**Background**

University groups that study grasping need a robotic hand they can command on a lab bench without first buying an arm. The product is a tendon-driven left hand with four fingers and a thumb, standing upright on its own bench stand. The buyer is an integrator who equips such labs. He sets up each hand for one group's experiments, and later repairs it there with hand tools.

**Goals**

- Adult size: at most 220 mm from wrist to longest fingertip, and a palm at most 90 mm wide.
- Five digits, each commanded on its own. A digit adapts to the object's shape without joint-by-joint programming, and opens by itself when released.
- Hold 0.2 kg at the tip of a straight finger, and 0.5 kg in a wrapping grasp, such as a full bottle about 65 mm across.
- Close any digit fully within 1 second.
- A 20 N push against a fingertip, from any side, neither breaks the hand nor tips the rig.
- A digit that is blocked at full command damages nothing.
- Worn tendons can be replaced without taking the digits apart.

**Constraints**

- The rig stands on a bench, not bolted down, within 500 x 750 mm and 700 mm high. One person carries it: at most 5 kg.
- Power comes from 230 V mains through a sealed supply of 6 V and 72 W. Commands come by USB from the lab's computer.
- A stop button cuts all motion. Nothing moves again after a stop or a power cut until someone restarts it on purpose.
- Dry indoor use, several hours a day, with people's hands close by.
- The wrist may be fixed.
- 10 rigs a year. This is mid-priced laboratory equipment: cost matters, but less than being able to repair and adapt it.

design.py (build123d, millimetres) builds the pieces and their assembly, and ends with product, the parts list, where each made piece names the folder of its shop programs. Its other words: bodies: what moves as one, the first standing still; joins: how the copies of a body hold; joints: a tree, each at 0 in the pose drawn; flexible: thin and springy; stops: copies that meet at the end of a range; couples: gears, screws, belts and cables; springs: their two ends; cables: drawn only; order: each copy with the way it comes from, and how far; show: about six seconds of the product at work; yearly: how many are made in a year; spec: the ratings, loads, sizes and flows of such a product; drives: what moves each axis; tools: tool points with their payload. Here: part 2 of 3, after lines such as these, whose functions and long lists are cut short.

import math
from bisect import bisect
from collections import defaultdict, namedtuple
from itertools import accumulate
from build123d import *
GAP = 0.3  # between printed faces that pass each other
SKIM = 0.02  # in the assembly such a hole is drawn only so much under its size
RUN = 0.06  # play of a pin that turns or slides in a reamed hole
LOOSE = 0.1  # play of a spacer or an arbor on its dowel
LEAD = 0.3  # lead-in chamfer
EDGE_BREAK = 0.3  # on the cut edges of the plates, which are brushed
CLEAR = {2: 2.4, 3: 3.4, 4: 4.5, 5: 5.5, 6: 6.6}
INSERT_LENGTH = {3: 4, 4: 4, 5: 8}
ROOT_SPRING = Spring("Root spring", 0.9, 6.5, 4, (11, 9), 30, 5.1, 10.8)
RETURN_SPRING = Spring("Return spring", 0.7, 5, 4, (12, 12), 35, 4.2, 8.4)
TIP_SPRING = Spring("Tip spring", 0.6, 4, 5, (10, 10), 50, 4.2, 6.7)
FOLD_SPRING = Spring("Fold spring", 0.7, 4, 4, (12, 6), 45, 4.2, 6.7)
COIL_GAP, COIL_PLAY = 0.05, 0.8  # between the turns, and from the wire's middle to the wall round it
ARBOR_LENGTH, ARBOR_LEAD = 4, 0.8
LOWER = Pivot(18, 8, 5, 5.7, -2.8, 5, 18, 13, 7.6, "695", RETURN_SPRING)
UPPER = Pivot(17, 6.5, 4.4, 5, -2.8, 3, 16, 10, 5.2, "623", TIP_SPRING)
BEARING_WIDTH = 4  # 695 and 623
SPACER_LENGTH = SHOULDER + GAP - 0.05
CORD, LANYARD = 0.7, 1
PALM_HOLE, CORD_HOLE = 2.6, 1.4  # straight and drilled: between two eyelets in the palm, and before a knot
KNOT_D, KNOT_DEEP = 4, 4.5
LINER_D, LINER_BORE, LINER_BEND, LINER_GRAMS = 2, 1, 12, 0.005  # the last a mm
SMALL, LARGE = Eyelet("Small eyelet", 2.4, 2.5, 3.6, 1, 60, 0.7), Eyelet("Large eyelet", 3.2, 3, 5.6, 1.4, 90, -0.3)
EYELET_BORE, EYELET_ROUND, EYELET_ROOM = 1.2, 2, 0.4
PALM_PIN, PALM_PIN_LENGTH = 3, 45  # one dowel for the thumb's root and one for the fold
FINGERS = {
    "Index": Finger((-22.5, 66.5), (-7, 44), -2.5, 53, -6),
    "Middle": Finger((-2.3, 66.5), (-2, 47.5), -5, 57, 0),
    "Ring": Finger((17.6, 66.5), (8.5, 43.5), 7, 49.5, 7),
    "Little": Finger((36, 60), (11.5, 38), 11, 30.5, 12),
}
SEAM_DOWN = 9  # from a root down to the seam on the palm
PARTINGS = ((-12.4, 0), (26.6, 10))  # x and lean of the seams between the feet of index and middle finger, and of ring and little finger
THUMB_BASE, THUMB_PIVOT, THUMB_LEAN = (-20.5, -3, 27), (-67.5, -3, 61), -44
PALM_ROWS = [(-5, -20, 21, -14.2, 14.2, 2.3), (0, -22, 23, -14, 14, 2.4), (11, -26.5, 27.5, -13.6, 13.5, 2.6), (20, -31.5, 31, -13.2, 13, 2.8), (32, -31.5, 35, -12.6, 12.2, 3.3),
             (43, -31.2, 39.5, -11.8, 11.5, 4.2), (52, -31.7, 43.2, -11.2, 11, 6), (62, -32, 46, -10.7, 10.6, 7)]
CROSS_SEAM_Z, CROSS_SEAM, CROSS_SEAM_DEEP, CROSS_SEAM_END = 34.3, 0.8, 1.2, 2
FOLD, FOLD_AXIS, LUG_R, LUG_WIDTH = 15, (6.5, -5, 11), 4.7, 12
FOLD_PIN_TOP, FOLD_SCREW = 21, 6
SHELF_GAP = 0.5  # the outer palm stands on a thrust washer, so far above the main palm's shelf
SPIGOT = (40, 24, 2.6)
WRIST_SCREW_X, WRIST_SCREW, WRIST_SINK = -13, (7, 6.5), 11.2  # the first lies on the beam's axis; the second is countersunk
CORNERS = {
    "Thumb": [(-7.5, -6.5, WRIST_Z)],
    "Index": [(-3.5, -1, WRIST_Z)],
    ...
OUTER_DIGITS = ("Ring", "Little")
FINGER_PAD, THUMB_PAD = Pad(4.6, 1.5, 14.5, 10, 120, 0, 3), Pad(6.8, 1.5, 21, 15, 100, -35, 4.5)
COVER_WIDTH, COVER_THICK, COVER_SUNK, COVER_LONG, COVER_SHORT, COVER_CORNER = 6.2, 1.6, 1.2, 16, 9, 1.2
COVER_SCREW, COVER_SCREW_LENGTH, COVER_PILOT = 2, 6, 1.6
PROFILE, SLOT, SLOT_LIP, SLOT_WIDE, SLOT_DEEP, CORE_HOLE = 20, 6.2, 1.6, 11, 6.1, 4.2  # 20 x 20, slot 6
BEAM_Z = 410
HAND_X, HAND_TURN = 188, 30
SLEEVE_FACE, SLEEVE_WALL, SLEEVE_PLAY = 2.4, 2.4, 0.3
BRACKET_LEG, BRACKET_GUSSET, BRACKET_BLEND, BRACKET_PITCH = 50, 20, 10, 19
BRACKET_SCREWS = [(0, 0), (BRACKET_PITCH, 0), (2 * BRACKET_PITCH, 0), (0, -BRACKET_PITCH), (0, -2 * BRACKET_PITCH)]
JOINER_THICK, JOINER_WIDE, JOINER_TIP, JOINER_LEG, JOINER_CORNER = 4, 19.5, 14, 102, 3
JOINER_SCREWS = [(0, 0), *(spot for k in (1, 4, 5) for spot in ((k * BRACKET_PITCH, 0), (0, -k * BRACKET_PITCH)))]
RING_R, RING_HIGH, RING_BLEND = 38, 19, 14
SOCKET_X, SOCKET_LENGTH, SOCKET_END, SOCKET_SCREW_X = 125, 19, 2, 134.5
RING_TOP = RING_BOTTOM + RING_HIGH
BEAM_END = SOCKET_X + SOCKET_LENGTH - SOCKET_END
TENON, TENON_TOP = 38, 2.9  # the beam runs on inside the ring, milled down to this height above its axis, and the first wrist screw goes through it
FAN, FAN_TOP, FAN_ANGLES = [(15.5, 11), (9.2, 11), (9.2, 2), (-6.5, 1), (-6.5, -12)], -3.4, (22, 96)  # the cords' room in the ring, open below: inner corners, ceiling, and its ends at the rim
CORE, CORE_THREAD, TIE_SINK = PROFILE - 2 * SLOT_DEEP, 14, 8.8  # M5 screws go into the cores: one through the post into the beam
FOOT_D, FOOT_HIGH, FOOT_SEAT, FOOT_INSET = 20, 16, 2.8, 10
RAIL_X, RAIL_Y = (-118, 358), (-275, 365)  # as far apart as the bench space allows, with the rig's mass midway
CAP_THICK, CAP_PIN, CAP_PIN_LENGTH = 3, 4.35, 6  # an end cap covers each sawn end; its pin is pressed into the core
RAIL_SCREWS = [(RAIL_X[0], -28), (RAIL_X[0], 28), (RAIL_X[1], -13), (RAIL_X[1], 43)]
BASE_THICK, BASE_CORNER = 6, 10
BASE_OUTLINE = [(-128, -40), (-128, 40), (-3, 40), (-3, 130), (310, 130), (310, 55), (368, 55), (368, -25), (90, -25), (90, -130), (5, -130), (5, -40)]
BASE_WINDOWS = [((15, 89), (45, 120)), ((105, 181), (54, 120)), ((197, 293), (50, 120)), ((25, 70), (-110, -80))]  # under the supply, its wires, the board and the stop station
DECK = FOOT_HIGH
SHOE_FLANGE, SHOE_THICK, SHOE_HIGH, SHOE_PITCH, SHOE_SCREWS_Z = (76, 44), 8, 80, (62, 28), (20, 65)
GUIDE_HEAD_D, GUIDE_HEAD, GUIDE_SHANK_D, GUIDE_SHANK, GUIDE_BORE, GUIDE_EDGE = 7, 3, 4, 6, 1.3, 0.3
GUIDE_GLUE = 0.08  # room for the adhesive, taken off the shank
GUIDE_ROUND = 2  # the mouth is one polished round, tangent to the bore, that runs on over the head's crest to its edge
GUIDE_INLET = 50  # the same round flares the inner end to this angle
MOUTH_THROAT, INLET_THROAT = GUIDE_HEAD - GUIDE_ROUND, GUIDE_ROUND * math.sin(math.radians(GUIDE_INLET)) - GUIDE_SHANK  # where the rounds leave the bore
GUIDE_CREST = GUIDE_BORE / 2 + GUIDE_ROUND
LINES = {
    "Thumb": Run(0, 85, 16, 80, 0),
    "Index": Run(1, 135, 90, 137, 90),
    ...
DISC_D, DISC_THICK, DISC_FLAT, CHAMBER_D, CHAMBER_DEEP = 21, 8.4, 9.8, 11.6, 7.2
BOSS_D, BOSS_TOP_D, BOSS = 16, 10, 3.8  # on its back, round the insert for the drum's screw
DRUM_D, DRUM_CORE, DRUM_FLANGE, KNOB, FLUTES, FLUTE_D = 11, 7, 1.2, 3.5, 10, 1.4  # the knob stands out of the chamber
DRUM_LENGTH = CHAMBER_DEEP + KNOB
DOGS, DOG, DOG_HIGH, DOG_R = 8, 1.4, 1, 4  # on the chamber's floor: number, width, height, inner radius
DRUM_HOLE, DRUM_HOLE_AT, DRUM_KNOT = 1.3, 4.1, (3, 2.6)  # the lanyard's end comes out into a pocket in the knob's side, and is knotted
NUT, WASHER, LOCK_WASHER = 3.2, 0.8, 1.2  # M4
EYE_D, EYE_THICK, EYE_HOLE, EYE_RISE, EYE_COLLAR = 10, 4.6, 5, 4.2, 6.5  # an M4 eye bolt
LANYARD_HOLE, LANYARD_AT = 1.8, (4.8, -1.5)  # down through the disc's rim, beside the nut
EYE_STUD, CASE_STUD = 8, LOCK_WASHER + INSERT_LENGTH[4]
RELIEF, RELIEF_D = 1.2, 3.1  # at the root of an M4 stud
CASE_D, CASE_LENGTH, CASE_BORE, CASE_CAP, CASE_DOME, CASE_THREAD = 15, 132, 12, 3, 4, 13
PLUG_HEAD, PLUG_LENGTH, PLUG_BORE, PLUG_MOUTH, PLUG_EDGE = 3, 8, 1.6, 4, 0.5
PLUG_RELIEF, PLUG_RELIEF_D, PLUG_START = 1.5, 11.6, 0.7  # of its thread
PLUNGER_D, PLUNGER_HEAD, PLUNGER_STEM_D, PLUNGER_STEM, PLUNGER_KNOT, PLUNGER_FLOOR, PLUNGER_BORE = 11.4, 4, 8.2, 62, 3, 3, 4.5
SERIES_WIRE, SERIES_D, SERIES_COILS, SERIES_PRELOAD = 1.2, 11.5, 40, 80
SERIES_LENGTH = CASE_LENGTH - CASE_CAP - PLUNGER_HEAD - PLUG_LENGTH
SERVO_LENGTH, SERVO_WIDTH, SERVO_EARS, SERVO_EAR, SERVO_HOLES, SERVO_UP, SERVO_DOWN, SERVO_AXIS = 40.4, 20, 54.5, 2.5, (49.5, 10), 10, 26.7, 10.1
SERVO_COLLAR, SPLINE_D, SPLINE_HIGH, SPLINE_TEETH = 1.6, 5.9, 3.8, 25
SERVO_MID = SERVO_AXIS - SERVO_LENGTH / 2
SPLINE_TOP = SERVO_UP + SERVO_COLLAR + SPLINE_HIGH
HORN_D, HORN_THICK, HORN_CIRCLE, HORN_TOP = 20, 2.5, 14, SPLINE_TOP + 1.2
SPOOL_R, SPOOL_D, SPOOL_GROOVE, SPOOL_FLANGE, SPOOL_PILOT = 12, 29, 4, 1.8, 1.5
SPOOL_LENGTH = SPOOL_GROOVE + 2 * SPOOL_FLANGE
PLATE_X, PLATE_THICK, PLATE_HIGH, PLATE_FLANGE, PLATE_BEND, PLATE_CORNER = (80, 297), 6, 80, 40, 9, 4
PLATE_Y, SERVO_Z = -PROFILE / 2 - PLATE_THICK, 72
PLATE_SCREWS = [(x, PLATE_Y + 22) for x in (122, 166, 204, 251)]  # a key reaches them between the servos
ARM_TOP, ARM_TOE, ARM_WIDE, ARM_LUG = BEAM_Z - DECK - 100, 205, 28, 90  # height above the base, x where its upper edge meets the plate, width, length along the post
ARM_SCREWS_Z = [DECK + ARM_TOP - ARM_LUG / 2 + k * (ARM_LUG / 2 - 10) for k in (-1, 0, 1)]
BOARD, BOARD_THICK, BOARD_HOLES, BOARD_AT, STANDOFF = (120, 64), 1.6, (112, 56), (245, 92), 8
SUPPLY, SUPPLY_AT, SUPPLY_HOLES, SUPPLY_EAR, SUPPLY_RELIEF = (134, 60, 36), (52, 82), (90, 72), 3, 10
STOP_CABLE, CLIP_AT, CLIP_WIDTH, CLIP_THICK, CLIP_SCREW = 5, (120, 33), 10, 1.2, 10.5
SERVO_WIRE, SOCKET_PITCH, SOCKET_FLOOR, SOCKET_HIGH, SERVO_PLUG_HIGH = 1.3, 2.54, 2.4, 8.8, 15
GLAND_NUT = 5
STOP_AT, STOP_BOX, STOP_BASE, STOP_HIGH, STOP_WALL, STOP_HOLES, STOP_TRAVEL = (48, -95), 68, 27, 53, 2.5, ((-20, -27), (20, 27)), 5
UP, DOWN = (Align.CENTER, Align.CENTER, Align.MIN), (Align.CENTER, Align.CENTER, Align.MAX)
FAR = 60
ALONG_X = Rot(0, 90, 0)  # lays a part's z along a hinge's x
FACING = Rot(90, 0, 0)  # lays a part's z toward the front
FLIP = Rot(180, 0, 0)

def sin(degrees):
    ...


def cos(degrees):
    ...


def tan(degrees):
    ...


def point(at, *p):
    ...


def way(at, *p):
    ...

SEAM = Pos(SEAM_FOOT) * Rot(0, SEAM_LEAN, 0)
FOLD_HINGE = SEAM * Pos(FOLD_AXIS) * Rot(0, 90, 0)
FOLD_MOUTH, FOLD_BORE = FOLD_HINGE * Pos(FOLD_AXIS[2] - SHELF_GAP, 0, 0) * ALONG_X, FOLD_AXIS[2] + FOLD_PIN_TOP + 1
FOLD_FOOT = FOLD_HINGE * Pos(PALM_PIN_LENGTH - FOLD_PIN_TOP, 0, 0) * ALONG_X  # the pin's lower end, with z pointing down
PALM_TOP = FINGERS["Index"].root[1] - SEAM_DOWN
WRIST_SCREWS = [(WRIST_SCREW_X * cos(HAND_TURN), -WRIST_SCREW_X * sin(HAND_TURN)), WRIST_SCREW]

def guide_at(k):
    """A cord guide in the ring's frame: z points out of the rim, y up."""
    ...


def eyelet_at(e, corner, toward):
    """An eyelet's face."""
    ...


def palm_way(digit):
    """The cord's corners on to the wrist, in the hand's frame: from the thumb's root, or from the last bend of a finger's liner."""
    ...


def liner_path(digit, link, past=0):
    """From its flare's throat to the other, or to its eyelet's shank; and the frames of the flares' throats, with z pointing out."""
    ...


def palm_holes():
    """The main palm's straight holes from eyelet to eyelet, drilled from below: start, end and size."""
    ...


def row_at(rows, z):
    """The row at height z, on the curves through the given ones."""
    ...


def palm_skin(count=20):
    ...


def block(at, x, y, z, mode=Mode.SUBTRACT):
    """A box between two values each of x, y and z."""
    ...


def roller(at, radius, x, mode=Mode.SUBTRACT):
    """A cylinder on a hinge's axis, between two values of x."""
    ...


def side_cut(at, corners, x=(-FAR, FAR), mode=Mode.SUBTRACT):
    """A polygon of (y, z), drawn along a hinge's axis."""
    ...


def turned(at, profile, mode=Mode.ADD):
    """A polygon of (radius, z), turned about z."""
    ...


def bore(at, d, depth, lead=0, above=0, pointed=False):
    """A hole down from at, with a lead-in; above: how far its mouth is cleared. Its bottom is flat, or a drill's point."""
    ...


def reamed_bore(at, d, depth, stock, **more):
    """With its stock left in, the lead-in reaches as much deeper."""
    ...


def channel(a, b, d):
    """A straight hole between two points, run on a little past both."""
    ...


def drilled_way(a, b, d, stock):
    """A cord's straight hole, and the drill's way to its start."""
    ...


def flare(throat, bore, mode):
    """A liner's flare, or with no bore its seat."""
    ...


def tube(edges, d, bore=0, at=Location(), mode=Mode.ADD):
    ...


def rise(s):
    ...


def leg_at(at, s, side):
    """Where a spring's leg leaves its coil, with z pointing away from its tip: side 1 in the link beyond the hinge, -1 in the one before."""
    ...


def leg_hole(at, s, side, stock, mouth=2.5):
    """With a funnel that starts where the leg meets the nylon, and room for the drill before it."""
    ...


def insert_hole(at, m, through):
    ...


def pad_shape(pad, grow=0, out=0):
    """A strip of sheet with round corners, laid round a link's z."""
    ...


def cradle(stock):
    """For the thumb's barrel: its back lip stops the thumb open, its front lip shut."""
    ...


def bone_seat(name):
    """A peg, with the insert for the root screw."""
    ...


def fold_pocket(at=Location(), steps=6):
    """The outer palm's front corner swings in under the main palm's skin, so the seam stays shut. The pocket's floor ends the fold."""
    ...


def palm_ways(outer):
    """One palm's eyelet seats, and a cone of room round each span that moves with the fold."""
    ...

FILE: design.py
def make_main_palm(stock=SKIM):
    with BuildPart() as palm:
        palm_skin()
        block(Location(), (-FAR, FAR), (-FAR, FAR), (-FAR, 0))
        block(Location(), (-FAR, FAR), (-FAR, FAR), (PALM_TOP, 2 * FAR))
        with BuildSketch():
            SlotOverall(*SPIGOT[:2])
        extrude(amount=-SPIGOT[2])
        chamfer(palm.edges().group_by(Axis.Z)[0], 0.5)
        for digit in CORNERS:  # a square footing for each wrist eyelet
            turned(eyelet_at(LARGE, *palm_way(digit)[:-3:-1]), [(0, -LARGE.thick), (LARGE.flange / 2, -LARGE.thick), (LARGE.flange / 2, -LARGE.thick - LARGE.long), (0, -LARGE.thick - LARGE.long)])
        block(SEAM, (0, FAR), (-FAR, FAR), (0, 2 * FAR))  # the outer palm's place
        fold_pocket()
        for name in ("Index", "Middle"):
            bone_seat(name)
        cradle(stock)
        front = row_at(PALM_ROWS, CROSS_SEAM_Z)[3]
        block(Location(), (THUMB_BASE[0], CROSS_SEAM_END), (-FAR, front + CROSS_SEAM_DEEP), (CROSS_SEAM_Z - CROSS_SEAM, CROSS_SEAM_Z))
        # the fold's lug, slotted for its spring
        roller(FOLD_HINGE, LUG_R, (-LUG_WIDTH / 2, LUG_WIDTH / 2), Mode.ADD)
        block(FOLD_HINGE, (-LUG_WIDTH / 2, LUG_WIDTH / 2), (-LUG_R + 1, LUG_R - 1), (-FOLD_AXIS[0] - 1, 0), Mode.ADD)
        roller(FOLD_HINGE, FOLD_SPRING.r + COIL_PLAY, (-FOLD_SPRING.room / 2, FOLD_SPRING.room / 2))
        leg_hole(FOLD_HINGE, FOLD_SPRING, -1, stock, FOLD_AXIS[0])
        bore(FOLD_MOUTH * FLIP, UPPER.ring + GAP, SPACER_LENGTH)  # the thrust washer's recess
        reamed_bore(FOLD_FOOT, PALM_PIN + RUN, PALM_PIN_LENGTH, stock)
        insert_hole(FOLD_FOOT * Pos(0, 0, FOLD_SCREW), 4, FOLD_SCREW)  # a set screw keeps the pin in
        bore(FOLD_FOOT * Pos(0, 0, 2 * FOLD_SCREW), 5.4, FOLD_SCREW)
        for a, b, d in palm_holes():
            drilled_way(a, b, d, stock)
        palm_ways(outer=False)
        for x, y in WRIST_SCREWS:
            insert_hole(Pos(x, y, -SPIGOT[2]) * FLIP, 5, 12)
    return palm.part


def make_outer_palm(stock=SKIM):
    x = FOLD_AXIS[0]
    with BuildPart() as palm:
        palm_skin()
        block(SEAM, (0, FAR), (-FAR, FAR), (SHELF_GAP, 2 * FAR), Mode.INTERSECT)
        low = FINGERS["Little"].root[1] - SEAM_DOWN - PALM_TOP
        with BuildSketch(Plane.XZ):  # the top steps down for the little finger
            with Locations((PARTINGS[1][0] - GAP / 2, PALM_TOP)):
                Polygon((-FAR, 0), (0, 0), (low * tan(PARTINGS[1][1]), low), (FAR, low), (FAR, FAR), (-FAR, FAR), align=None)
        extrude(amount=FAR, both=True, mode=Mode.SUBTRACT)
        for name in OUTER_DIGITS:
            bone_seat(name)
        palm_ways(outer=True)
        half = LUG_WIDTH / 2 + SHELF_GAP  # the lug's faces stay clear: the thrust washer carries the cords' pull
        roller(FOLD_HINGE, LUG_R + GAP, (-half, half))
        side_cut(FOLD_HINGE, [(LUG_R + GAP, 0), (-LUG_R - GAP, 0), (-LUG_R - GAP - 0.9, -x - 1), (LUG_R + GAP, -x - 1)], (-half, half))
        leg_hole(FOLD_HINGE, FOLD_SPRING, 1, stock)
        reamed_bore(FOLD_MOUTH, PALM_PIN + RUN, FOLD_BORE, stock, above=1, pointed=True)
    return palm.part


def make_finger_pad():
    with BuildPart() as pad:
        add(pad_shape(FINGER_PAD))
    return pad.part


def make_thumb_pad():
    with BuildPart() as pad:
        add(pad_shape(THUMB_PAD))
    return pad.part


def cord_cover(length):
    with BuildPart() as cover:
        with BuildSketch():
            RectangleRounded(COVER_WIDTH, length, COVER_CORNER)
        extrude(amount=COVER_THICK)
        chamfer(cover.edges().group_by(Axis.Z)[-1], LEAD)
        with Locations((0, 0, COVER_THICK)):
            CounterSinkHole(1.1, COVER_SCREW, counter_sink_angle=90)
    return cover.part


def make_cord_cover():
    return cord_cover(COVER_LONG)


def make_short_cord_cover():
    return cord_cover(COVER_SHORT)


def sleeve(pin, d, length, lead=0):
    with BuildPart() as part:
        Cylinder(d / 2, length, align=UP)
        for end in (Pos(0, 0, length), FLIP):
            bore(end, pin + LOOSE, length / 2, lead)
    return part.part


def make_large_spacer():
    return sleeve(LOWER.pin, LOWER.ring - 0.1, SPACER_LENGTH)


def make_small_spacer():
    return sleeve(UPPER.pin, UPPER.ring - 0.1, SPACER_LENGTH)


def make_large_arbor():
    return sleeve(LOWER.pin, RETURN_SPRING.arbor, ARBOR_LENGTH, ARBOR_LEAD)


def make_small_arbor():
    return sleeve(UPPER.pin, TIP_SPRING.arbor, ARBOR_LENGTH, ARBOR_LEAD)


def torsion_spring(s):
    """Right-handed about z; bending the hinge winds it tighter."""
    with BuildPart() as spring:
        with BuildLine():
            coil = Helix(s.wire + COIL_GAP, rise(s), s.r, center=(0, 0, -rise(s) / 2))
        with BuildSketch(Plane(coil @ 0, z_dir=coil % 0)):
            Circle(s.wire / 2)
        sweep(is_frenet=True)
        for end, leg, side in zip(spring.faces().filter_by(GeomType.PLANE).sort_by(Axis.Z), s.legs, (-1, 1)):
            extrude(end, leg, dir=(0, side, 0))
    return spring.part


def make_root_spring():
    return torsion_spring(ROOT_SPRING)


def make_return_spring():
    return torsion_spring(RETURN_SPRING)


def make_tip_spring():
    return torsion_spring(TIP_SPRING)


def make_fold_spring():
    return torsion_spring(FOLD_SPRING)


# ---- The stand
def profile_outline():
    """One T-slot in each face."""
    half, lip = PROFILE / 2, PROFILE / 2 - SLOT_LIP
    floor, web = half - SLOT_DEEP, 1.06
    side = [(half - 1, -half), (half, 1 - half), (half, -SLOT / 2), (lip, -SLOT / 2), (lip, -SLOT_WIDE / 2), (SLOT_WIDE / 2 + web, -SLOT_WIDE / 2), (floor, web - floor),
            (floor, floor - web), (SLOT_WIDE / 2 + web, SLOT_WIDE / 2), (lip, SLOT_WIDE / 2), (lip, SLOT / 2), (half, SLOT / 2)]
    return [(round(x * cos(a) - y * sin(a), 2), round(x * sin(a) + y * cos(a), 2)) for a in range(0, 360, 90) for x, y in side]


POST_LENGTH, BEAM_LENGTH = BEAM_Z + PROFILE / 2 - DECK, BEAM_END + TENON - PROFILE / 2
TENON_HOLE = HAND_X + WRIST_SCREW_X - PROFILE / 2


def profile(length):
    with BuildSketch() as shape:
        Polygon(*profile_outline(), align=None)
        Circle(CORE_HOLE / 2, mode=Mode.SUBTRACT)
    extrude(shape.sketch, length, dir=(0, 0, 1))


def make_rail():
    with BuildPart() as rail:
        profile(RAIL_Y[1] - RAIL_Y[0])
    return rail.part


def make_post():
    with BuildPart() as post:
        profile(POST_LENGTH)
        bore(FLIP, 5, CORE_THREAD)
        outside = Pos(-PROFILE / 2, 0, POST_LENGTH - PROFILE / 2) * Rot(0, -90, 0)
        bore(outside, TIE_SINK, SLOT_DEEP)
        bore(outside, CLEAR[5], PROFILE)
    return post.part


def make_beam():
    """Its top is toward -x."""
    with BuildPart() as beam:
        profile(BEAM_LENGTH)
        bore(FLIP, 5, CORE_THREAD)
        block(Location(), (-FAR, -TENON_TOP), (-FAR, FAR), (BEAM_LENGTH - TENON, BEAM_LENGTH))
        bore(Pos(-TENON_TOP, 0, TENON_HOLE) * Rot(0, -90, 0), CLEAR[5], PROFILE)
    return beam.part


def gusseted(half, leg, tip=None):
    """An L with a blended gusset, about the point where the profiles' axes cross. Beyond the gusset its legs may taper to a tip's half width."""
    toe, end = half + BRACKET_GUSSET, tip or half
    arm = [(toe, -half), (leg, -end), (leg, end), *[(toe, half)] * bool(tip)]
    with BuildSketch(mode=Mode.PRIVATE) as side:
        Polygon((-half, half), *((-z, -x) for x, z in arm[::-1]), *arm, align=None)
        fillet(side.vertices().sort_by_distance((toe, -toe, 0))[:2], BRACKET_BLEND)  # the gusset's toes
    return side.sketch


def make_corner_bracket():
    """A channel over both profiles, about the point where their axes cross; the screws draw them against its front wall."""
    room, out = PROFILE / 2 + SLEEVE_PLAY / 2, PROFILE / 2 + SLEEVE_WALL
    depth = (-PROFILE / 2, PROFILE / 2 + SLEEVE_PLAY)
    with BuildPart() as bracket:
        with BuildSketch(Plane.XZ.offset(PROFILE / 2 + SLEEVE_FACE)):
            add(gusseted(out, BRACKET_LEG))
        extrude(amount=-PROFILE - SLEEVE_PLAY - 2 * SLEEVE_FACE)
        chamfer([e for face in bracket.faces().filter_by(Axis.Y) for e in face.edges()], 0.5)
        block(Location(), (-room, FAR), depth, (-room, room))
        block(Location(), (-room, room), depth, (-FAR, 0))
        for mouth in (Pos(BRACKET_LEG, SLEEVE_PLAY / 2, 0) * ALONG_X, Pos(0, SLEEVE_PLAY / 2, -BRACKET_LEG) * FLIP):
            square_lead(mouth)
        with BuildSketch(Plane.XZ.offset(GAP - PROFILE / 2)):  # the joining plate's room
            add(gusseted(room, FAR))
        extrude(amount=-JOINER_THICK, mode=Mode.SUBTRACT)
        for x, z in BRACKET_SCREWS:
            bore(Pos(x, -PROFILE / 2 - SLEEVE_FACE, z) * FACING, CLEAR[4], SLEEVE_FACE)
        bore(Pos(-out, 0, 0) * Rot(0, -90, 0), TIE_SINK + GAP, SLEEVE_WALL)  # for the screw that ties beam to post
    return bracket.part


def make_joining_plate():
    with BuildPart() as plate:
        with BuildSketch() as plan:
            add(gusseted(JOINER_WIDE / 2, JOINER_LEG, JOINER_TIP / 2))
            corners = plan.vertices().sort_by_distance((0, 0, 0))
            fillet([corners[0], *corners[-4:]], JOINER_CORNER)  # the heel and both tips
            with Locations(*JOINER_SCREWS):
                Circle(CLEAR[4] / 2, mode=Mode.SUBTRACT)
        extrude(amount=JOINER_THICK)
    return plate.part


def square_lead(mouth):
    """The lead-in of a socket for the profile."""
    size = PROFILE + SLEEVE_PLAY
    loft([mouth * Pos(0, 0, z) * Face.make_rect(s, s) for z, s in ((0, size + 0.8), (-0.8, size - 0.8))], mode=Mode.SUBTRACT)


def make_post_shoe():
    size = PROFILE + SLEEVE_PLAY
    with BuildPart() as shoe:
        with BuildSketch():
            RectangleRounded(*SHOE_FLANGE, 6)
        extrude(amount=SHOE_THICK)
        with BuildSketch(Plane.XY.offset(SHOE_THICK)):
            with Locations((0, 1)):
                RectangleRounded(PROFILE + 10, PROFILE + 2 * SLEEVE_FACE + 2, 2)
        extrude(amount=SHOE_HIGH - SHOE_THICK)
        with BuildSketch(Plane.XZ):  # ribs, in the plane of the beam
            Polygon((-SHOE_FLANGE[0] / 2, SHOE_THICK), (SHOE_FLANGE[0] / 2, SHOE_THICK), (PROFILE / 2 + 5, SHOE_HIGH - 4), (-PROFILE / 2 - 5, SHOE_HIGH - 4), align=None)
        extrude(amount=7, both=True)
        block(Pos(0, SLEEVE_PLAY / 2, 0), (-size / 2, size / 2), (-size / 2, size / 2), (0, SHOE_HIGH))
        square_lead(Pos(0, SLEEVE_PLAY / 2, SHOE_HIGH))
        with GridLocations(*SHOE_PITCH, 2, 2):
            Hole(CLEAR[4] / 2)
        for z in SHOE_SCREWS_Z:
            bore(Pos(0, -PROFILE / 2 - SLEEVE_FACE, z) * FACING, CLEAR[4], SLEEVE_FACE + 1)
    return shoe.part


def make_wrist_ring(stock=SKIM):
    """About the middle of its top, with the beam's socket toward -x."""
    start, side, hand = SOCKET_X - HAND_X, PROFILE / 2 + SLEEVE_FACE, Rot(0, 0, HAND_TURN)
    beam = Pos(start, 0, BEAM_Z - RING_TOP)
    with BuildPart() as ring:
        with BuildSketch() as plan:
            Circle(RING_R)
            with Locations((start, 0)):
                Rectangle(-start, 2 * side, align=(Align.MIN, Align.CENTER))
            fillet(plan.vertices().filter_by_position(Axis.X, -RING_R, -RING_R / 2), RING_BLEND / 2)
        extrude(amount=-RING_HIGH)
        block(beam, (0, SOCKET_LENGTH), (-side, side), (-side, side), Mode.ADD)
        size = PROFILE + SLEEVE_PLAY
        block(beam, (0, SOCKET_LENGTH - SOCKET_END), (-size / 2, size / 2), (-PROFILE / 2, size - PROFILE / 2))
        reach = (0, BEAM_END + TENON + GAP - SOCKET_X)  # the tenon's pocket
        block(beam, reach, (-size / 2, size / 2), (-PROFILE / 2, SLEEVE_PLAY - TENON_TOP))
        block(beam, reach, (-CORE / 2 - SLEEVE_PLAY, CORE / 2 + SLEEVE_PLAY), (-PROFILE / 2, TENON_TOP + SLEEVE_PLAY))
        square_lead(beam * Pos(0, 0, SLEEVE_PLAY / 2) * Rot(0, -90, 0))
        bore(Pos(SOCKET_SCREW_X - HAND_X, 0, -RING_HIGH) * FLIP, CLEAR[4], SLEEVE_FACE + 1)
        with BuildSketch(Plane(hand)):
            SlotOverall(SPIGOT[0] + GAP, SPIGOT[1] + GAP)
        extrude(amount=-SPIGOT[2], mode=Mode.SUBTRACT)
        for x, y in WRIST_SCREWS:
            bore(hand * Pos(x, y, 0), CLEAR[5], RING_HIGH)
        turned(hand * Pos(*WRIST_SCREWS[1], -RING_HIGH), [(0, 0), (WRIST_SINK / 2, 0), (0, WRIST_SINK / 2)], Mode.SUBTRACT)
        inside = RING_R - GUIDE_SHANK
        first, last = ((inside * sin(a), -inside * cos(a)) for a in FAN_ANGLES)
        with BuildSketch() as fan:
            Polygon(first, (FAR, -FAR), last, *FAN, align=None)
            Circle(inside, mode=Mode.INTERSECT)
        extrude(Pos(0, 0, FAN_TOP) * fan.sketch, RING_HIGH, dir=(0, 0, -1), mode=Mode.SUBTRACT)
        with BuildSketch() as opening:  # under the spigot, for the wrist's eyelets
            add(fan.sketch)
            SlotOverall(SPIGOT[0] + GAP, SPIGOT[1] + GAP, rotation=HAND_TURN, mode=Mode.INTERSECT)
        extrude(opening.sketch, -FAN_TOP, dir=(0, 0, -1), mode=Mode.SUBTRACT)
        for line in LINES.values():
            reamed_bore(guide_at(line.guide), GUIDE_SHANK_D, GUIDE_SHANK + 1, stock, above=1)
    return ring.part


def on_guide_round(angle):
    """A point of a guide's round: its radius, and its height over the throat."""
    return GUIDE_CREST - GUIDE_ROUND * cos(angle), GUIDE_ROUND * sin(angle)


def guide_edge():
    """Radius and z where the edge of a guide's head leaves the mouth's round, and where it meets the head's side."""
    past = math.degrees(math.asin((GUIDE_HEAD_D / 2 - GUIDE_EDGE - GUIDE_CREST) / (GUIDE_ROUND - GUIDE_EDGE)))
    r, high = on_guide_round(90 + past)
    return (r, MOUTH_THROAT + high), (GUIDE_HEAD_D / 2, MOUTH_THROAT + high - GUIDE_EDGE * cos(past))


def make_cord_guide():
    shank, (lip, side) = (GUIDE_SHANK_D - GUIDE_GLUE) / 2, guide_edge()
    mouth, inlet, end = (GUIDE_BORE / 2, MOUTH_THROAT), (GUIDE_BORE / 2, INLET_THROAT), (on_guide_round(GUIDE_INLET)[0], -GUIDE_SHANK)
    with BuildPart() as guide:
        with BuildSketch(Plane.XZ):
            with BuildLine():
                Line(inlet, mouth)
                TangentArc(mouth, lip, tangent=(0, 1))
                TangentArc(side, lip, tangent=(0, 1))
                Polyline(side, (GUIDE_HEAD_D / 2, 0), (shank, 0), (shank, LEAD - GUIDE_SHANK), (shank - LEAD, -GUIDE_SHANK), end)
                TangentArc(inlet, end, tangent=(0, -1))
            make_face()
        revolve(axis=Axis.Z)
    return guide.part


SHOE_HOLES = [(x * SHOE_PITCH[0] / 2, y * SHOE_PITCH[1] / 2) for x in (-1, 1) for y in (-1, 1)]
BOARD_POSTS = [(BOARD_AT[0] + x * BOARD_HOLES[0] / 2, BOARD_AT[1] + y * BOARD_HOLES[1] / 2) for x in (-1, 1) for y in (-1, 1)]
SUPPLY_SCREWS = [(SUPPLY_AT[0] + x * SUPPLY_HOLES[0] / 2, SUPPLY_AT[1] + y * SUPPLY_HOLES[1] / 2) for x in (-1, 1) for y in (-1, 1)]
STOP = Pos(*STOP_AT, DECK)
STOP_SCREWS = [(round(point(STOP, x, y, 0).X, 2), round(point(STOP, x, y, 0).Y, 2)) for x, y in STOP_HOLES]
BASE_THREADS = {4: SHOE_HOLES + PLATE_SCREWS + SUPPLY_SCREWS + STOP_SCREWS + [(CLIP_AT[0], CLIP_AT[1] + CLIP_SCREW)], 3: BOARD_POSTS}


def make_base_plate():
    with BuildPart() as plate:
        with BuildSketch() as plan:
            Polygon(*BASE_OUTLINE[::-1], align=None)
            for x, y in BASE_WINDOWS:
                with Locations((sum(x) / 2, sum(y) / 2)):
                    Rectangle(x[1] - x[0], y[1] - y[0], mode=Mode.SUBTRACT)
            fillet(plan.vertices(), BASE_CORNER)
        extrude(amount=BASE_THICK)
        chamfer([e for face in plate.faces().filter_by(Axis.Z) for e in face.edges()], EDGE_BREAK)
        Hole(CLEAR[5] / 2)
        with Locations(*RAIL_SCREWS):
            Hole(CLEAR[4] / 2)
        for m, places in BASE_THREADS.items():
            with Locations(*places):
                Hole(m / 2)
    return plate.part


# ---- The drives
def servo_x(digit):
    return LINES[digit].spool + SPOOL_R


def servo_at(digit):
    """Output toward the front, lead at the top."""
    return Pos(servo_x(digit), PLATE_Y, SERVO_Z) * FACING * Rot(0, 0, 90)


SERVO_EAR_HOLES = [(SERVO_MID + x * SERVO_HOLES[0] / 2, y * SERVO_HOLES[1] / 2) for x in (-1, 1) for y in (-1, 1)]
SERVO_WINDOW, LEAD_NOTCH = (SERVO_LENGTH + 0.5, SERVO_WIDTH + 0.5), (2, 5)


def arm_outline():
    """From the plate's top edge up to the post and back, in the plate's x and z."""
    half, middle = PROFILE / 2, sum(PLATE_X) / 2
    slope = math.degrees(math.atan2(ARM_TOP - PLATE_HIGH, ARM_TOE - half))
    corners = [(ARM_TOE, PLATE_HIGH), (half, ARM_TOP), (-half, ARM_TOP), (-half, ARM_TOP - ARM_LUG), (half, ARM_TOP - ARM_LUG),
               (half, ARM_TOP - ARM_WIDE / cos(slope)), (ARM_TOE - ARM_WIDE / sin(slope), PLATE_HIGH)]
    return [(x - middle, z) for x, z in corners]

def make_servo_plate():
    """An angle with a slanting arm, about the middle of its front's lower edge."""
    length = PLATE_X[1] - PLATE_X[0]
    with BuildPart() as plate:
        with BuildSketch(Plane.YZ) as angle:
            Polygon((0, 0), (PLATE_FLANGE, 0), (PLATE_FLANGE, PLATE_THICK), (PLATE_THICK, PLATE_THICK), (PLATE_THICK, PLATE_HIGH), (0, PLATE_HIGH), align=None)
            fillet(angle.vertices().sort_by_distance((0, 0, 0))[0], PLATE_BEND + PLATE_THICK)
            fillet(angle.vertices().sort_by_distance((0, PLATE_THICK, PLATE_THICK))[0], PLATE_BEND)
        extrude(amount=length / 2, both=True)
        with BuildSketch(Plane.XZ):
            Polygon(*arm_outline(), align=None)
        extrude(amount=-PLATE_THICK)
        fillet([e for e in plate.edges().filter_by(GeomType.LINE) if abs(e.length - PLATE_THICK) < 1e-3], PLATE_CORNER)
        chamfer([e for e in plate.edges() if abs(e.length - PLATE_THICK) > 1e-3 and abs(e.length - length) > 1e-3], EDGE_BREAK)  # all round, on both faces
        for digit in LINES:
            at = PLATE.inverse() * servo_at(digit)
            top = SERVO_MID + SERVO_WINDOW[0] / 2
            block(at, (top - SERVO_WINDOW[0], top), (-SERVO_WINDOW[1] / 2, SERVO_WINDOW[1] / 2), (-PLATE_THICK, 0))
            block(at, (top, top + LEAD_NOTCH[0]), (-LEAD_NOTCH[1] / 2, LEAD_NOTCH[1] / 2), (-PLATE_THICK, 0))
            for x, y in SERVO_EAR_HOLES:
                bore(at * Pos(x, y, 0), 4, PLATE_THICK)
        for x, y in PLATE_SCREWS:
            bore(PLATE.inverse() * Pos(x, y, DECK + PLATE_THICK), CLEAR[4], PLATE_THICK)
        for z in ARM_SCREWS_Z:
            bore(PLATE.inverse() * Pos(0, PLATE_Y, z) * FACING, CLEAR[4], PLATE_THICK)
    return plate.part


PLATE = Pos(sum(PLATE_X) / 2, PLATE_Y, DECK)
SPOOL_KNOT, SPOOL_EXIT, SPOOL_DRIFT = 7, 155, 1  # the cord's knot, the angle at which it comes out, and how far from the groove's middle


def make_spool():
    core = SPOOL_R - CORD / 2
    with BuildPart() as spool:
        turned(Location(), [(0, 0), (HORN_D / 2 + 0.1, 0), (HORN_D / 2 + 0.1, 0.4 - SPOOL_PILOT), (HORN_D / 2 + 0.5, -SPOOL_PILOT), (SPOOL_D / 2, -SPOOL_PILOT), (SPOOL_D / 2, SPOOL_FLANGE - 0.6), (core, SPOOL_FLANGE),
                            (core, SPOOL_FLANGE + SPOOL_GROOVE), (SPOOL_D / 2, SPOOL_LENGTH - SPOOL_FLANGE + 0.6), (SPOOL_D / 2, SPOOL_LENGTH), (0, SPOOL_LENGTH)])
        Hole(3.25)  # over the horn's screw
        with PolarLocations(HORN_CIRCLE / 2, 2, start_angle=90):
            Hole(CLEAR[3] / 2)
        bore(Pos(-SPOOL_KNOT + 0.6, 0, SPOOL_LENGTH), 3.4, SPOOL_LENGTH - SPOOL_FLANGE)
        z = SPOOL_LENGTH / 2 - SPOOL_DRIFT
        channel((-SPOOL_KNOT, 0, z), ((core + 0.6) * cos(SPOOL_EXIT), (core + 0.6) * sin(SPOOL_EXIT), z), CORD_HOLE)
    return spool.part


def dogs(at):
    return [at * Rot(0, 0, 360 * (k + 0.5) / DOGS) for k in range(DOGS)]


def make_tensioner():
    """The grey disc: the drum's chamber opens to the front, with an insert above it, one below and one behind."""
    front, back = Pos(0, -DISC_THICK / 2, 0) * FACING, Pos(0, DISC_THICK / 2, 0) * FACING * FLIP
    with BuildPart() as disc:
        Cylinder(DISC_D / 2, DISC_THICK, rotation=(90, 0, 0))
        fillet(disc.edges().filter_by(GeomType.CIRCLE), 0.8)
        Box(FAR, FAR, 2 * DISC_FLAT, mode=Mode.INTERSECT)
        turned(back, [(0, 0), (BOSS_D / 2, 0), (BOSS_TOP_D / 2, BOSS), (0, BOSS)])
        bore(front, CHAMBER_D, CHAMBER_DEEP, LEAD)
        insert_hole(back * Pos(0, 0, BOSS), 4, DISC_THICK)
        for dog in dogs(front * Pos(0, 0, -CHAMBER_DEEP)):
            block(dog, (DOG_R, CHAMBER_D / 2 + 1), (-DOG / 2, DOG / 2), (0, DOG_HIGH), Mode.ADD)
        for turn in (0, 180):
            bore(Rot(turn, 0, 0) * Pos(0, 0, DISC_FLAT), 5, DISC_FLAT - 5)
        bore(Pos(*LANYARD_AT, DISC_FLAT), LANYARD_HOLE, DISC_FLAT - 2)
    return disc.part


def make_drum():
    """With its screw slackened, finger and thumb lift it off the dogs by its fluted knob and turn it; each dog takes up 1.6 mm of the line."""
    groove, (wide, high) = CHAMBER_DEEP - 2 * DRUM_FLANGE, DRUM_KNOT
    with BuildPart() as drum:
        Cylinder(DRUM_D / 2, DRUM_LENGTH, align=UP)
        with Locations((0, 0, CHAMBER_DEEP / 2)):
            Cylinder(DRUM_D, groove, mode=Mode.SUBTRACT)
            Cylinder(DRUM_CORE / 2, groove)
        Hole(CLEAR[4] / 2)
        for notch in dogs(Location()):
            block(notch, (DOG_R - GAP, DRUM_D), (-(DOG + GAP) / 2, (DOG + GAP) / 2), (0, DRUM_FLANGE))
        with BuildSketch(Plane.XY.offset(CHAMBER_DEEP)):
            with PolarLocations(DRUM_D / 2, FLUTES):
                Circle(FLUTE_D / 2)
        extrude(amount=KNOB, mode=Mode.SUBTRACT)
        block(Location(), (-DRUM_D, DRUM_HOLE / 2 + GAP - DRUM_HOLE_AT), (-wide / 2, wide / 2), (CHAMBER_DEEP, CHAMBER_DEEP + high))
        bore(Pos(-DRUM_HOLE_AT, 0, CHAMBER_DEEP), DRUM_HOLE, DRUM_FLANGE)
    return drum.part


def stud(length):
    """An M4 stud down from z = 0, with its relief."""
    turned(Location(), [(0, 0), (RELIEF_D / 2, 0), (RELIEF_D / 2, -RELIEF), (2, -RELIEF), (2, 0.45 - length), (1.55, -length), (0, -length)])


CASE_DRILL = CASE_LENGTH - CASE_CAP
CASE_TAPPED = PLUG_LENGTH + 3


def make_spring_case():
    """The red case of the series spring, drawn with its stud down."""
    with BuildPart() as case:
        Cylinder(CASE_D / 2, CASE_LENGTH, align=UP)
        fillet(case.edges().sort_by(Axis.Z)[0], CASE_DOME)
        stud(CASE_STUD)
        mouth = Pos(0, 0, CASE_LENGTH)
        bore(mouth, CASE_BORE, CASE_DRILL)
        bore(mouth, CASE_THREAD, CASE_TAPPED)  # M13 x 1
    return case.part


def make_plug():
    with BuildPart() as plug:
        turned(Location(), [(0, PLUG_HEAD), (CASE_D / 2 - PLUG_EDGE, PLUG_HEAD), (CASE_D / 2, PLUG_HEAD - PLUG_EDGE), (CASE_D / 2, 0), (PLUG_RELIEF_D / 2, 0), (PLUG_RELIEF_D / 2, -PLUG_RELIEF),
                            (CASE_THREAD / 2, -PLUG_RELIEF), (CASE_THREAD / 2, PLUG_START - PLUG_LENGTH), (CASE_THREAD / 2 - PLUG_START, -PLUG_LENGTH), (0, -PLUG_LENGTH)])
        with Locations((0, 0, PLUG_HEAD)):
            CounterSinkHole(PLUG_BORE / 2, PLUG_MOUTH / 2, counter_sink_angle=90)
        bore(Pos(0, 0, -PLUG_LENGTH) * FLIP, PLUG_BORE, 1, LEAD)
    return plug.part


def make_plunger():
    """The servo's cord is knotted in its head; its stem meets the plug before the spring closes up."""
    with BuildPart() as plunger:
        Cylinder(PLUNGER_D / 2, PLUNGER_HEAD, align=DOWN)
        Cylinder(PLUNGER_STEM_D / 2, PLUNGER_STEM, align=UP)
        chamfer([plunger.edges().sort_by(Axis.Z)[k] for k in (0, -1)], LEAD)
        Hole(PLUG_BORE / 2)
        bore(Pos(0, 0, -PLUNGER_HEAD) * FLIP, KNOT_D, PLUNGER_KNOT)
        bore(Pos(0, 0, PLUNGER_STEM), PLUNGER_BORE, PLUNGER_STEM + PLUNGER_HEAD - PLUNGER_KNOT - PLUNGER_FLOOR)
    return plunger.part


def make_series_spring():
    """A split sleeve keeps its free end straight while the plug presses it into the case."""
    with BuildPart() as spring:
        Cylinder(SERIES_D / 2, SERIES_LENGTH, align=UP)
        Hole(SERIES_D / 2 - SERIES_WIRE)
    return spring.part


def make_board():
    with BuildPart() as board:
        Box(*BOARD, BOARD_THICK, align=UP)
        with GridLocations(*BOARD_HOLES, 2, 2):
            Hole(1.6)
    return board.part


# ---- Bought parts
def shank(m, length, top=0):
    turned(Location(), [(0, top), (m / 2, top), (m / 2, 0.12 * m - length), (0.39 * m, -length), (0, -length)])


def hex_socket(at, across, depth):
    with BuildSketch() as key:
        RegularPolygon(across / 2, 6, major_radius=False)
    extrude(at * key.sketch, -depth, mode=Mode.SUBTRACT)


def make_button_screw(m, length):  # ISO 7380
    r, high = 0.95 * m, 0.55 * m
    with BuildPart() as screw:
        with BuildSketch(Plane.XZ):
            with BuildLine():
                Polyline((0.39 * m, high), (0, high), (0, 0), (r, 0), (r, 0.15 * high))
                RadiusArc((r, 0.15 * high), (0.39 * m, high), -m)
            make_face()
        revolve(axis=Axis.Z)
        shank(m, length)
        hex_socket(Pos(0, 0, high), {3: 2, 4: 2.5}[m], 0.6 * high)
    return screw.part


def make_cap_screw(m, length):  # ISO 4762
    with BuildPart() as screw:
        Cylinder({3: 5.5, 4: 7, 5: 8.5}[m] / 2, m, align=UP)
        chamfer(screw.edges().sort_by(Axis.Z)[-1], m / 10)
        shank(m, length)
        hex_socket(Pos(0, 0, m), {3: 2.5, 4: 3, 5: 4}[m], 0.55 * m)
    return screw.part


def make_set_screw(m, length):  # ISO 4026
    with BuildPart() as screw:
        shank(m, length)
        hex_socket(Location(), m / 2, 2.3)
    return screw.part


def make_countersunk_screw(m, length, head, key):
    with BuildPart() as screw:
        shank(m, length)
        turned(Location(), [(0, 0), (head / 2, 0), (m / 2, (m - head) / 2), (0, (m - head) / 2)])
        hex_socket(Location(), key, 0.4 * m)
    return screw.part


def make_nut(high):  # M4
    with BuildPart() as nut:
        with BuildSketch():
            RegularPolygon(3.5, 6, major_radius=False)
        extrude(amount=high)
        turned(Location(), [(2, 0), (3.5, 0), (4.1, 0.4), (4.1, high - 0.4), (3.5, high), (2, high)], Mode.INTERSECT)
    return nut.part


def make_eye():
    with BuildPart() as eye:
        with Locations((0, 0, EYE_RISE)):
            Sphere(EYE_D / 2)
        block(Location(), (-FAR, FAR), (-FAR, FAR), (-FAR, 0))
        Cylinder(EYE_COLLAR / 2, EYE_RISE / 2, align=UP)
        block(Location(), (-FAR, FAR), (-EYE_THICK / 2, EYE_THICK / 2), (-FAR, FAR), Mode.INTERSECT)
        shank(4, EYE_STUD)
        for side in (90, -90):
            bore(Pos(0, 0, EYE_RISE) * Rot(side, 0, 0) * Pos(0, 0, EYE_THICK / 2), EYE_HOLE, EYE_THICK / 2, LEAD)
    return eye.part


def make_washer():  # ISO 7089 M4
    with BuildPart() as washer:
        Cylinder(4.5, WASHER, align=UP)
        Hole(2.15)
    return washer.part


def make_lock_washer():  # DIN 7980 M4, pressed flat
    with BuildPart() as washer:
        Cylinder(3.5, LOCK_WASHER, align=UP)
        Hole(3.5 - LOCK_WASHER)
        block(Pos(3.5, 0, LOCK_WASHER / 2) * Rot(30, 0, 0), (-1.75, 1.75), (-0.12, 0.12), (-2.4, 2.4))
    return washer.part


def make_insert(m):
    with BuildPart() as insert:
        Cylinder((m + 1) / 2, INSERT_LENGTH[m], align=DOWN)
        Hole(m / 2)
    return insert.part


def make_dowel(d, length):  # ISO 2338
    with BuildPart() as dowel:
        Cylinder(d / 2, length, align=UP)
        chamfer(dowel.edges().filter_by(GeomType.CIRCLE), d / 10)
    return dowel.part


def make_outer_ring(p):
    """With the shield, which lies a little below each face."""
    with BuildPart() as ring:
        Cylinder(p.bearing / 2, BEARING_WIDTH, align=UP)
        chamfer(ring.edges().filter_by(GeomType.CIRCLE), 0.2)
        Hole(p.ring / 2 + 0.15)
        for face in (Pos(0, 0, BEARING_WIDTH), FLIP):
            bore(face, p.bearing - 2, 0.25)
    return ring.part


def make_inner_ring(p):
    with BuildPart() as ring:
        Cylinder(p.ring / 2, BEARING_WIDTH, align=UP)
        Hole(p.pin / 2)
    return ring.part


def make_liner(digit, link):
    """Cut from the coil, threaded into its tunnel, and flared there with a warm cone."""
    edges, throats = liner_path(digit, link)
    with BuildPart() as liner:
        tube(edges, LINER_D, LINER_BORE)
        for throat in throats:
            flare(throat, LINER_BORE, Mode.ADD)
    return liner.part


def make_eyelet(e):
    """About its face. The bore opens toward it in one polished round."""
    r, end = EYELET_BORE / 2, -e.thick - e.long
    mouth, throat = (r + EYELET_ROUND * (1 - cos(e.turn)), 0), (r, -EYELET_ROUND * sin(e.turn))
    with BuildPart() as eyelet:
        with BuildSketch(Plane.XZ):
            with BuildLine():
                Polyline(mouth, (e.flange / 2, 0), (e.flange / 2, -e.thick), (e.shank / 2, -e.thick), (e.shank / 2, end), (r + 0.2, end), (r, end + 0.4), throat)
                TangentArc(throat, mouth, tangent=(0, 1))
            make_face()
        revolve(axis=Axis.Z)
    return eyelet.part


SLOT_NUT_LENGTH, SLOT_NUT_END, SLOT_NUT_WIDE, SLOT_NUT_THICK, SLOT_NUT_EDGE, SLOT_NUT_NECK, SLOT_NUT_RIB, SLOT_NUT_BALL = 11.5, 4, 10, 3.4, 1.6, 5.9, 0.9, 3


def make_slot_nut():
    """The groove runs along x; the shoulders lie on z = 0. Its sprung ball presses on the groove's floor, so it stays where it is pushed."""
    half, low = SLOT_NUT_WIDE / 2, SLOT_NUT_WIDE / 2 - SLOT_NUT_THICK + SLOT_NUT_EDGE
    side = [(SLOT_NUT_NECK / 2, SLOT_NUT_RIB), (SLOT_NUT_NECK / 2, 0), (half, 0), (half, -SLOT_NUT_EDGE), (low, -SLOT_NUT_THICK)]
    with BuildPart() as nut:
        side_cut(Location(), [*side, *((-y, z) for y, z in side[::-1])], (-SLOT_NUT_END, SLOT_NUT_LENGTH - SLOT_NUT_END), Mode.ADD)
        with Locations((SLOT_NUT_LENGTH - SLOT_NUT_END - SLOT_NUT_BALL / 2 - 0.6, 0, SLOT_LIP - SLOT_DEEP + SLOT_NUT_BALL / 2)):
            Sphere(SLOT_NUT_BALL / 2)
        Hole(2)
    return nut.part


def make_foot():
    with BuildPart() as foot:
        Cone(FOOT_D / 2 - 1.5, FOOT_D / 2, FOOT_HIGH, align=DOWN)
        fillet(foot.edges().sort_by(Axis.Z)[0], 1)
        Hole(2.15)
        bore(Pos(0, 0, -FOOT_HIGH) * FLIP, 9, FOOT_HIGH - FOOT_SEAT)
    return foot.part


def make_end_cap():
    with BuildPart() as cap:
        with BuildSketch():
            RectangleRounded(PROFILE, PROFILE, 1.5)
        extrude(amount=CAP_THICK)
        fillet(cap.edges().group_by(Axis.Z)[-1], 1)
        Cylinder(CAP_PIN / 2, CAP_PIN_LENGTH, align=DOWN)
        chamfer(cap.edges().sort_by(Axis.Z)[0], 2 * LEAD)
    return cap.part


def make_standoff():
    with BuildPart() as standoff:
        Cylinder(0.59 * 5.5, STANDOFF, align=UP)
        chamfer(standoff.edges().filter_by(GeomType.CIRCLE), 0.44)
        with BuildSketch():
            RegularPolygon(5.5 / 2, 6, major_radius=False, rotation=30)
        extrude(amount=STANDOFF, mode=Mode.INTERSECT)
        bore(Pos(0, 0, STANDOFF), 3, 6)
        turned(Location(), [(0, 0), (1.175, 0), (1.175, -0.75), (1.5, -0.75), (1.5, -5.7), (1.2, -6), (0, -6)])
    return standoff.part


SERVO_LEAD = (SERVO_AXIS, 0, 4 - SERVO_DOWN)


def make_servo_case():
    with BuildPart() as case:
        with Locations((SERVO_MID, 0, (SERVO_UP - SERVO_DOWN) / 2)):
            Box(SERVO_LENGTH, SERVO_WIDTH, SERVO_UP + SERVO_DOWN)
        fillet(case.edges().filter_by(Axis.Z), 1)
        for z in (4.9, -17.5):  # seams between lid, middle and floor
            with BuildSketch(Plane.XY.offset(z)):
                with Locations((SERVO_MID, 0)):
                    Rectangle(SERVO_LENGTH + 1, SERVO_WIDTH + 1)
                    Rectangle(SERVO_LENGTH - 0.5, SERVO_WIDTH - 0.5, mode=Mode.SUBTRACT)
            extrude(amount=0.25, mode=Mode.SUBTRACT)
        with BuildSketch():
            with Locations((SERVO_MID, 0)):
                RectangleRounded(SERVO_EARS, SERVO_WIDTH, 1.6)
            with Locations(*SERVO_EAR_HOLES):
                Circle(2.2, mode=Mode.SUBTRACT)
        extrude(amount=SERVO_EAR)
        for x, d in ((0, 13), (-8, 10)):
            with Locations((x, 0, SERVO_UP)):
                Cylinder(d / 2, SERVO_COLLAR, align=UP)
        bore(Pos(0, 0, SERVO_UP + SERVO_COLLAR), SPLINE_D + 0.4, 2)
        with Locations(SERVO_LEAD):
            Box(3, 4.5, 1.9, mode=Mode.SUBTRACT)
    return case.part


def make_servo_output():
    with BuildPart() as output:
        with Locations((0, 0, SPLINE_TOP)):
            Cylinder(SPLINE_D / 2, SPLINE_HIGH + 2, align=DOWN)
            with PolarLocations(SPLINE_D / 2, SPLINE_TEETH):
                Box(0.1 * SPLINE_D, 1.3 * SPLINE_D / SPLINE_TEETH, SPLINE_HIGH - 0.4, align=DOWN, mode=Mode.SUBTRACT)
            Hole(1.5, SPLINE_HIGH + 1)
    return output.part


def make_servo_horn():
    """A disc on the 25-tooth spline, with four M3 holes."""
    hub = SPLINE_TOP - SPLINE_HIGH + 0.5
    with BuildPart() as horn:
        turned(Location(), [(0, hub), (4.3, hub), (4.3, HORN_TOP - HORN_THICK), (HORN_D / 2, HORN_TOP - HORN_THICK), (HORN_D / 2, HORN_TOP), (0, HORN_TOP)])
        with BuildSketch(Plane.XY.offset(hub)):
            Circle(SPLINE_D / 2 + 0.03)
            with PolarLocations(SPLINE_D / 2, SPLINE_TEETH):
                Rectangle(0.5, 0.26, mode=Mode.SUBTRACT)
        extrude(amount=SPLINE_TOP - hub, mode=Mode.SUBTRACT)
        bore(Pos(0, 0, HORN_TOP), 3.2, HORN_TOP - SPLINE_TOP)
        with PolarLocations(HORN_CIRCLE / 2, 4):
            Hole(1.5)
    return horn.part


def make_servo_plug():
    """As it sits in its socket, about the board's underside. The two ribs let it in one way only."""
    with BuildPart() as plug:
        block(Location(), (-3.05, 3.05), (-2.1, 2.1), (SOCKET_FLOOR, SOCKET_HIGH), Mode.ADD)
        block(Location(), (-4, 4), (-2.4, 3.6), (SOCKET_HIGH, SERVO_PLUG_HIGH), Mode.ADD)
        for x in (-3.6, 3.6):
            block(Pos(x, 0, 0), (-0.4, 0.4), (3, 3.6), (SOCKET_FLOOR + 2, SOCKET_HIGH), Mode.ADD)
        for x in (-SOCKET_PITCH, 0, SOCKET_PITCH):
            bore(Pos(x, 0, SOCKET_FLOOR) * FLIP, 0.7, 5.5)
            bore(Pos(x, 0, SERVO_PLUG_HIGH), SERVO_WIRE + 0.3, 4)
    return plug.part


CLIP_HIGH = 2 * CLIP_THICK + 0.2


def make_cable_clip():
    """A band round the cable, which runs along y; the screw goes through both legs."""
    r, bend, end = (STOP_CABLE + CLIP_THICK) / 2, 1 + CLIP_THICK / 2, CLIP_SCREW + CLIP_WIDTH / 2
    centre, upper = r + CLIP_THICK / 2, CLIP_HIGH - CLIP_THICK / 2
    fall = math.degrees(math.asin((centre - upper - bend) / (r + bend)))
    x = (r + bend) * cos(fall)
    with BuildPart() as clip:
        with BuildLine(Plane.XZ) as band:
            Line((end, CLIP_THICK / 2), (0, CLIP_THICK / 2))
            CenterArc((0, centre), r, -90, -270 - fall)
            CenterArc((x, upper + bend), bend, 180 - fall, 90 + fall)
            Line((x, upper), (end, upper))
        with BuildSketch(Plane((end, 0, CLIP_THICK / 2), x_dir=(0, 1, 0), z_dir=(-1, 0, 0))):
            Rectangle(CLIP_WIDTH, CLIP_THICK)
        sweep(path=band.line)
        with Locations((CLIP_SCREW, 0)):
            Hole(2.2)
        fillet(clip.edges().filter_by(Axis.Z).group_by(Axis.X)[-1], 0.4 * CLIP_WIDTH)
    return clip.part


def make_supply():
    with BuildPart() as supply:
        Box(*SUPPLY, align=UP)
        fillet(supply.edges().filter_by_position(Axis.Z, 1, SUPPLY[2]), 3)
        with BuildSketch():  # mounting ears
            with GridLocations(SUPPLY_HOLES[0], 0, 2, 1):
                SlotCenterToCenter(SUPPLY_HOLES[1], 12, rotation=90)
            with GridLocations(*SUPPLY_HOLES, 2, 2):
                Circle(CLEAR[4] / 2, mode=Mode.SUBTRACT)
        extrude(amount=SUPPLY_EAR)
        with Locations(Pos(SUPPLY[0] / 2, 0, SUPPLY[2] / 2) * ALONG_X):  # strain relief of the 6 V cord
            Cone(6, 4.5, SUPPLY_RELIEF, align=UP)
        with BuildSketch(Plane.YZ.offset(-SUPPLY[0] / 2)):  # mains inlet, IEC 60320 C8
            with Locations((0, SUPPLY[2] / 2)):
                SlotOverall(16.4, 8.2)
                with GridLocations(8.6, 0, 2, 1):
                    Circle(1.2, mode=Mode.SUBTRACT)
        extrude(amount=15, mode=Mode.SUBTRACT)
    return supply.part


def stop_shell(low, high, room):
    with BuildSketch() as outside:
        RectangleRounded(STOP_BOX, STOP_BOX, 5)
    with BuildSketch() as inside:
        RectangleRounded(STOP_BOX - 2 * STOP_WALL, STOP_BOX - 2 * STOP_WALL, 3.5)
    extrude(Pos(0, 0, low) * outside.sketch, high - low)
    extrude(Pos(0, 0, room[0]) * inside.sketch, room[1] - room[0], mode=Mode.SUBTRACT)


STOP_ENTRY = Pos(0, STOP_BOX / 2, STOP_BASE / 2) * Rot(-90, 0, 0)


def make_stop_base():
    with BuildPart() as base:
        stop_shell(0, STOP_BASE, (STOP_WALL, STOP_BASE))
        with Locations(*STOP_HOLES):
            Hole(CLEAR[4] / 2)
        bore(STOP_ENTRY, 12.2, STOP_WALL)  # for an M12 gland
    return base.part


def make_stop_lid():
    with BuildPart() as lid:
        stop_shell(STOP_BASE, STOP_HIGH, (STOP_BASE, STOP_HIGH - STOP_WALL))
        fillet(lid.edges().group_by(Axis.Z)[-1], 2)
        Hole(11)
    return lid.part


def make_stop_switch():
    """The collar, and under the lid the contact block."""
    with BuildPart() as switch:
        turned(Pos(0, 0, STOP_HIGH), [(0, 11), (13.5, 11), (14.7, 9.8), (14.7, 0), (11, 0), (11, -STOP_WALL), (14.5, -STOP_WALL), (14.5, -9), (0, -9)])
        block(Pos(0, 0, STOP_HIGH - 9), (-6, 6), (-15, 15), (-22, 0), Mode.ADD)
        bore(Pos(0, 0, STOP_HIGH + 11), 18.2, STOP_TRAVEL + 5)
    return switch.part


def make_stop_head():
    with BuildPart() as head:
        with Locations((0, 0, STOP_HIGH + 20)):
            Cylinder(20, 19, align=UP)
            fillet(head.edges().sort_by(Axis.Z)[-1], 9.5)
            Cylinder(9, 14, align=DOWN)
    return head.part


def make_gland():  # M12
    with BuildPart() as gland:
        with BuildSketch():
            RegularPolygon(7.5, 6, major_radius=False)
        extrude(amount=3.5)
        turned(Location(), [(0, -8), (6, -8), (6, 5.5), (8.4, 5.5), (8.4, 16), (6, 22), (0, 22)])
        Hole(2.6)
    return gland.part


def make_gland_nut():  # M12 x 1.5
    with BuildPart() as nut:
        with BuildSketch():
            RegularPolygon(8.5, 6, major_radius=False)
            Circle(6, mode=Mode.SUBTRACT)
        extrude(amount=GLAND_NUT)
    return nut.part


# ---- Where each copy sits, what it moves with, and the order in which it goes in
PLACES, BODIES = defaultdict(list), defaultdict(list, frame=[])
JOINS, JOINTS, STOPS, COUPLES, SPRINGS, DRIVES, TOOLS, CABLES = [], [], [], [], [], [], [], []
COIL = Plane((0, 0, 0), x_dir=(0, 1, 0), z_dir=(1, 0, 0)).location  # lays the return spring on a hinge


def xyz(v, digits=3):
    return [round(c, digits) for c in v]


def place(piece, at, body="frame"):
    PLACES[piece].append(at)
    BODIES[body].append(name := f"{piece}-{len(PLACES[piece])}")
    return name


def put(copies, at=None, travel=25, along=(0, 0, 1)):
    """A step of the assembly: the copies come from that direction of the frame at."""
    step = {"put": copies if isinstance(copies, list) else [copies]}
    return step if at is None else {**step, "from": xyz(way(at, *along), 6), "travel": travel}


def fit(piece, at, body="frame", travel=25):
    """Places a copy that comes down its own z."""
    return put(place(piece, at, body), at, travel)


def join(how, piece, at, into, body="frame"):
    step = fit(piece, at, body, 12)
    JOINS.append([step["put"][0], into, how])
    return step


def insert(m, at, into, body="frame"):
    return join("press", f"Insert M{m}", at, into, body)


def group(name, steps, at=None, travel=60, along=(0, 0, 1)):
    return [{"group": name, "steps": steps}, put("@" + name, at, travel, along)]


def hinge(name, at, on, moves, travel, between):
    JOINTS.append({"name": name, "type": "hinge", "on": on, "moves": moves, "at": xyz(at.position), "axis": xyz(way(at, 1, 0, 0), 6), "range": [0, travel]})
    STOPS.extend({"joint": name, "at": end, "between": between} for end in (0, travel))


def sprung(s, at, on, moves, body):
    spring = place(s.name, at * COIL, body)
    ends = [xyz(point(leg_at(at, s, side), 0, 0, -leg)) for side, leg in zip((-1, 1), s.legs)]
    SPRINGS.append({"copy": spring, "from": [on, ends[0]], "to": [moves, ends[1]]})
    return spring


def return_spring(s, at, on, moves, travel=25):
    """The spring goes in on its arbor. The next link is hooked onto the free leg and levered home against the preload;
    a tapered slave pin then centres the arbor, and the dowel pushes it out."""
    arbor = fit("Large arbor" if s is RETURN_SPRING else "Small arbor", at * Pos(-ARBOR_LENGTH / 2, 0, 0) * ALONG_X, on, 8)
    return group(f"{moves} spring", [put(sprung(s, at, on, moves, on)), arbor], at, travel)


def eyelet(e, face, side, into, body):
    """Glued in along its axis; where its pocket opens to one side, it comes from there."""
    step = join("glue", e.name, face, into, body)
    return step if side is None else {"put": step["put"], "path": [xyz(way(face, 0, 0, 1) * (e.long + 0.2)), xyz(way(face * Rot(0, 0, side), 0, 1, 0) * 30)]}


def liner_name(digit, link):
    return f"{digit} {('root', 'middle')[link]} liner"


def liner(digit, link, at, body):
    return {"put": [place(liner_name(digit, link), at, body)], "in_place": "threaded"}
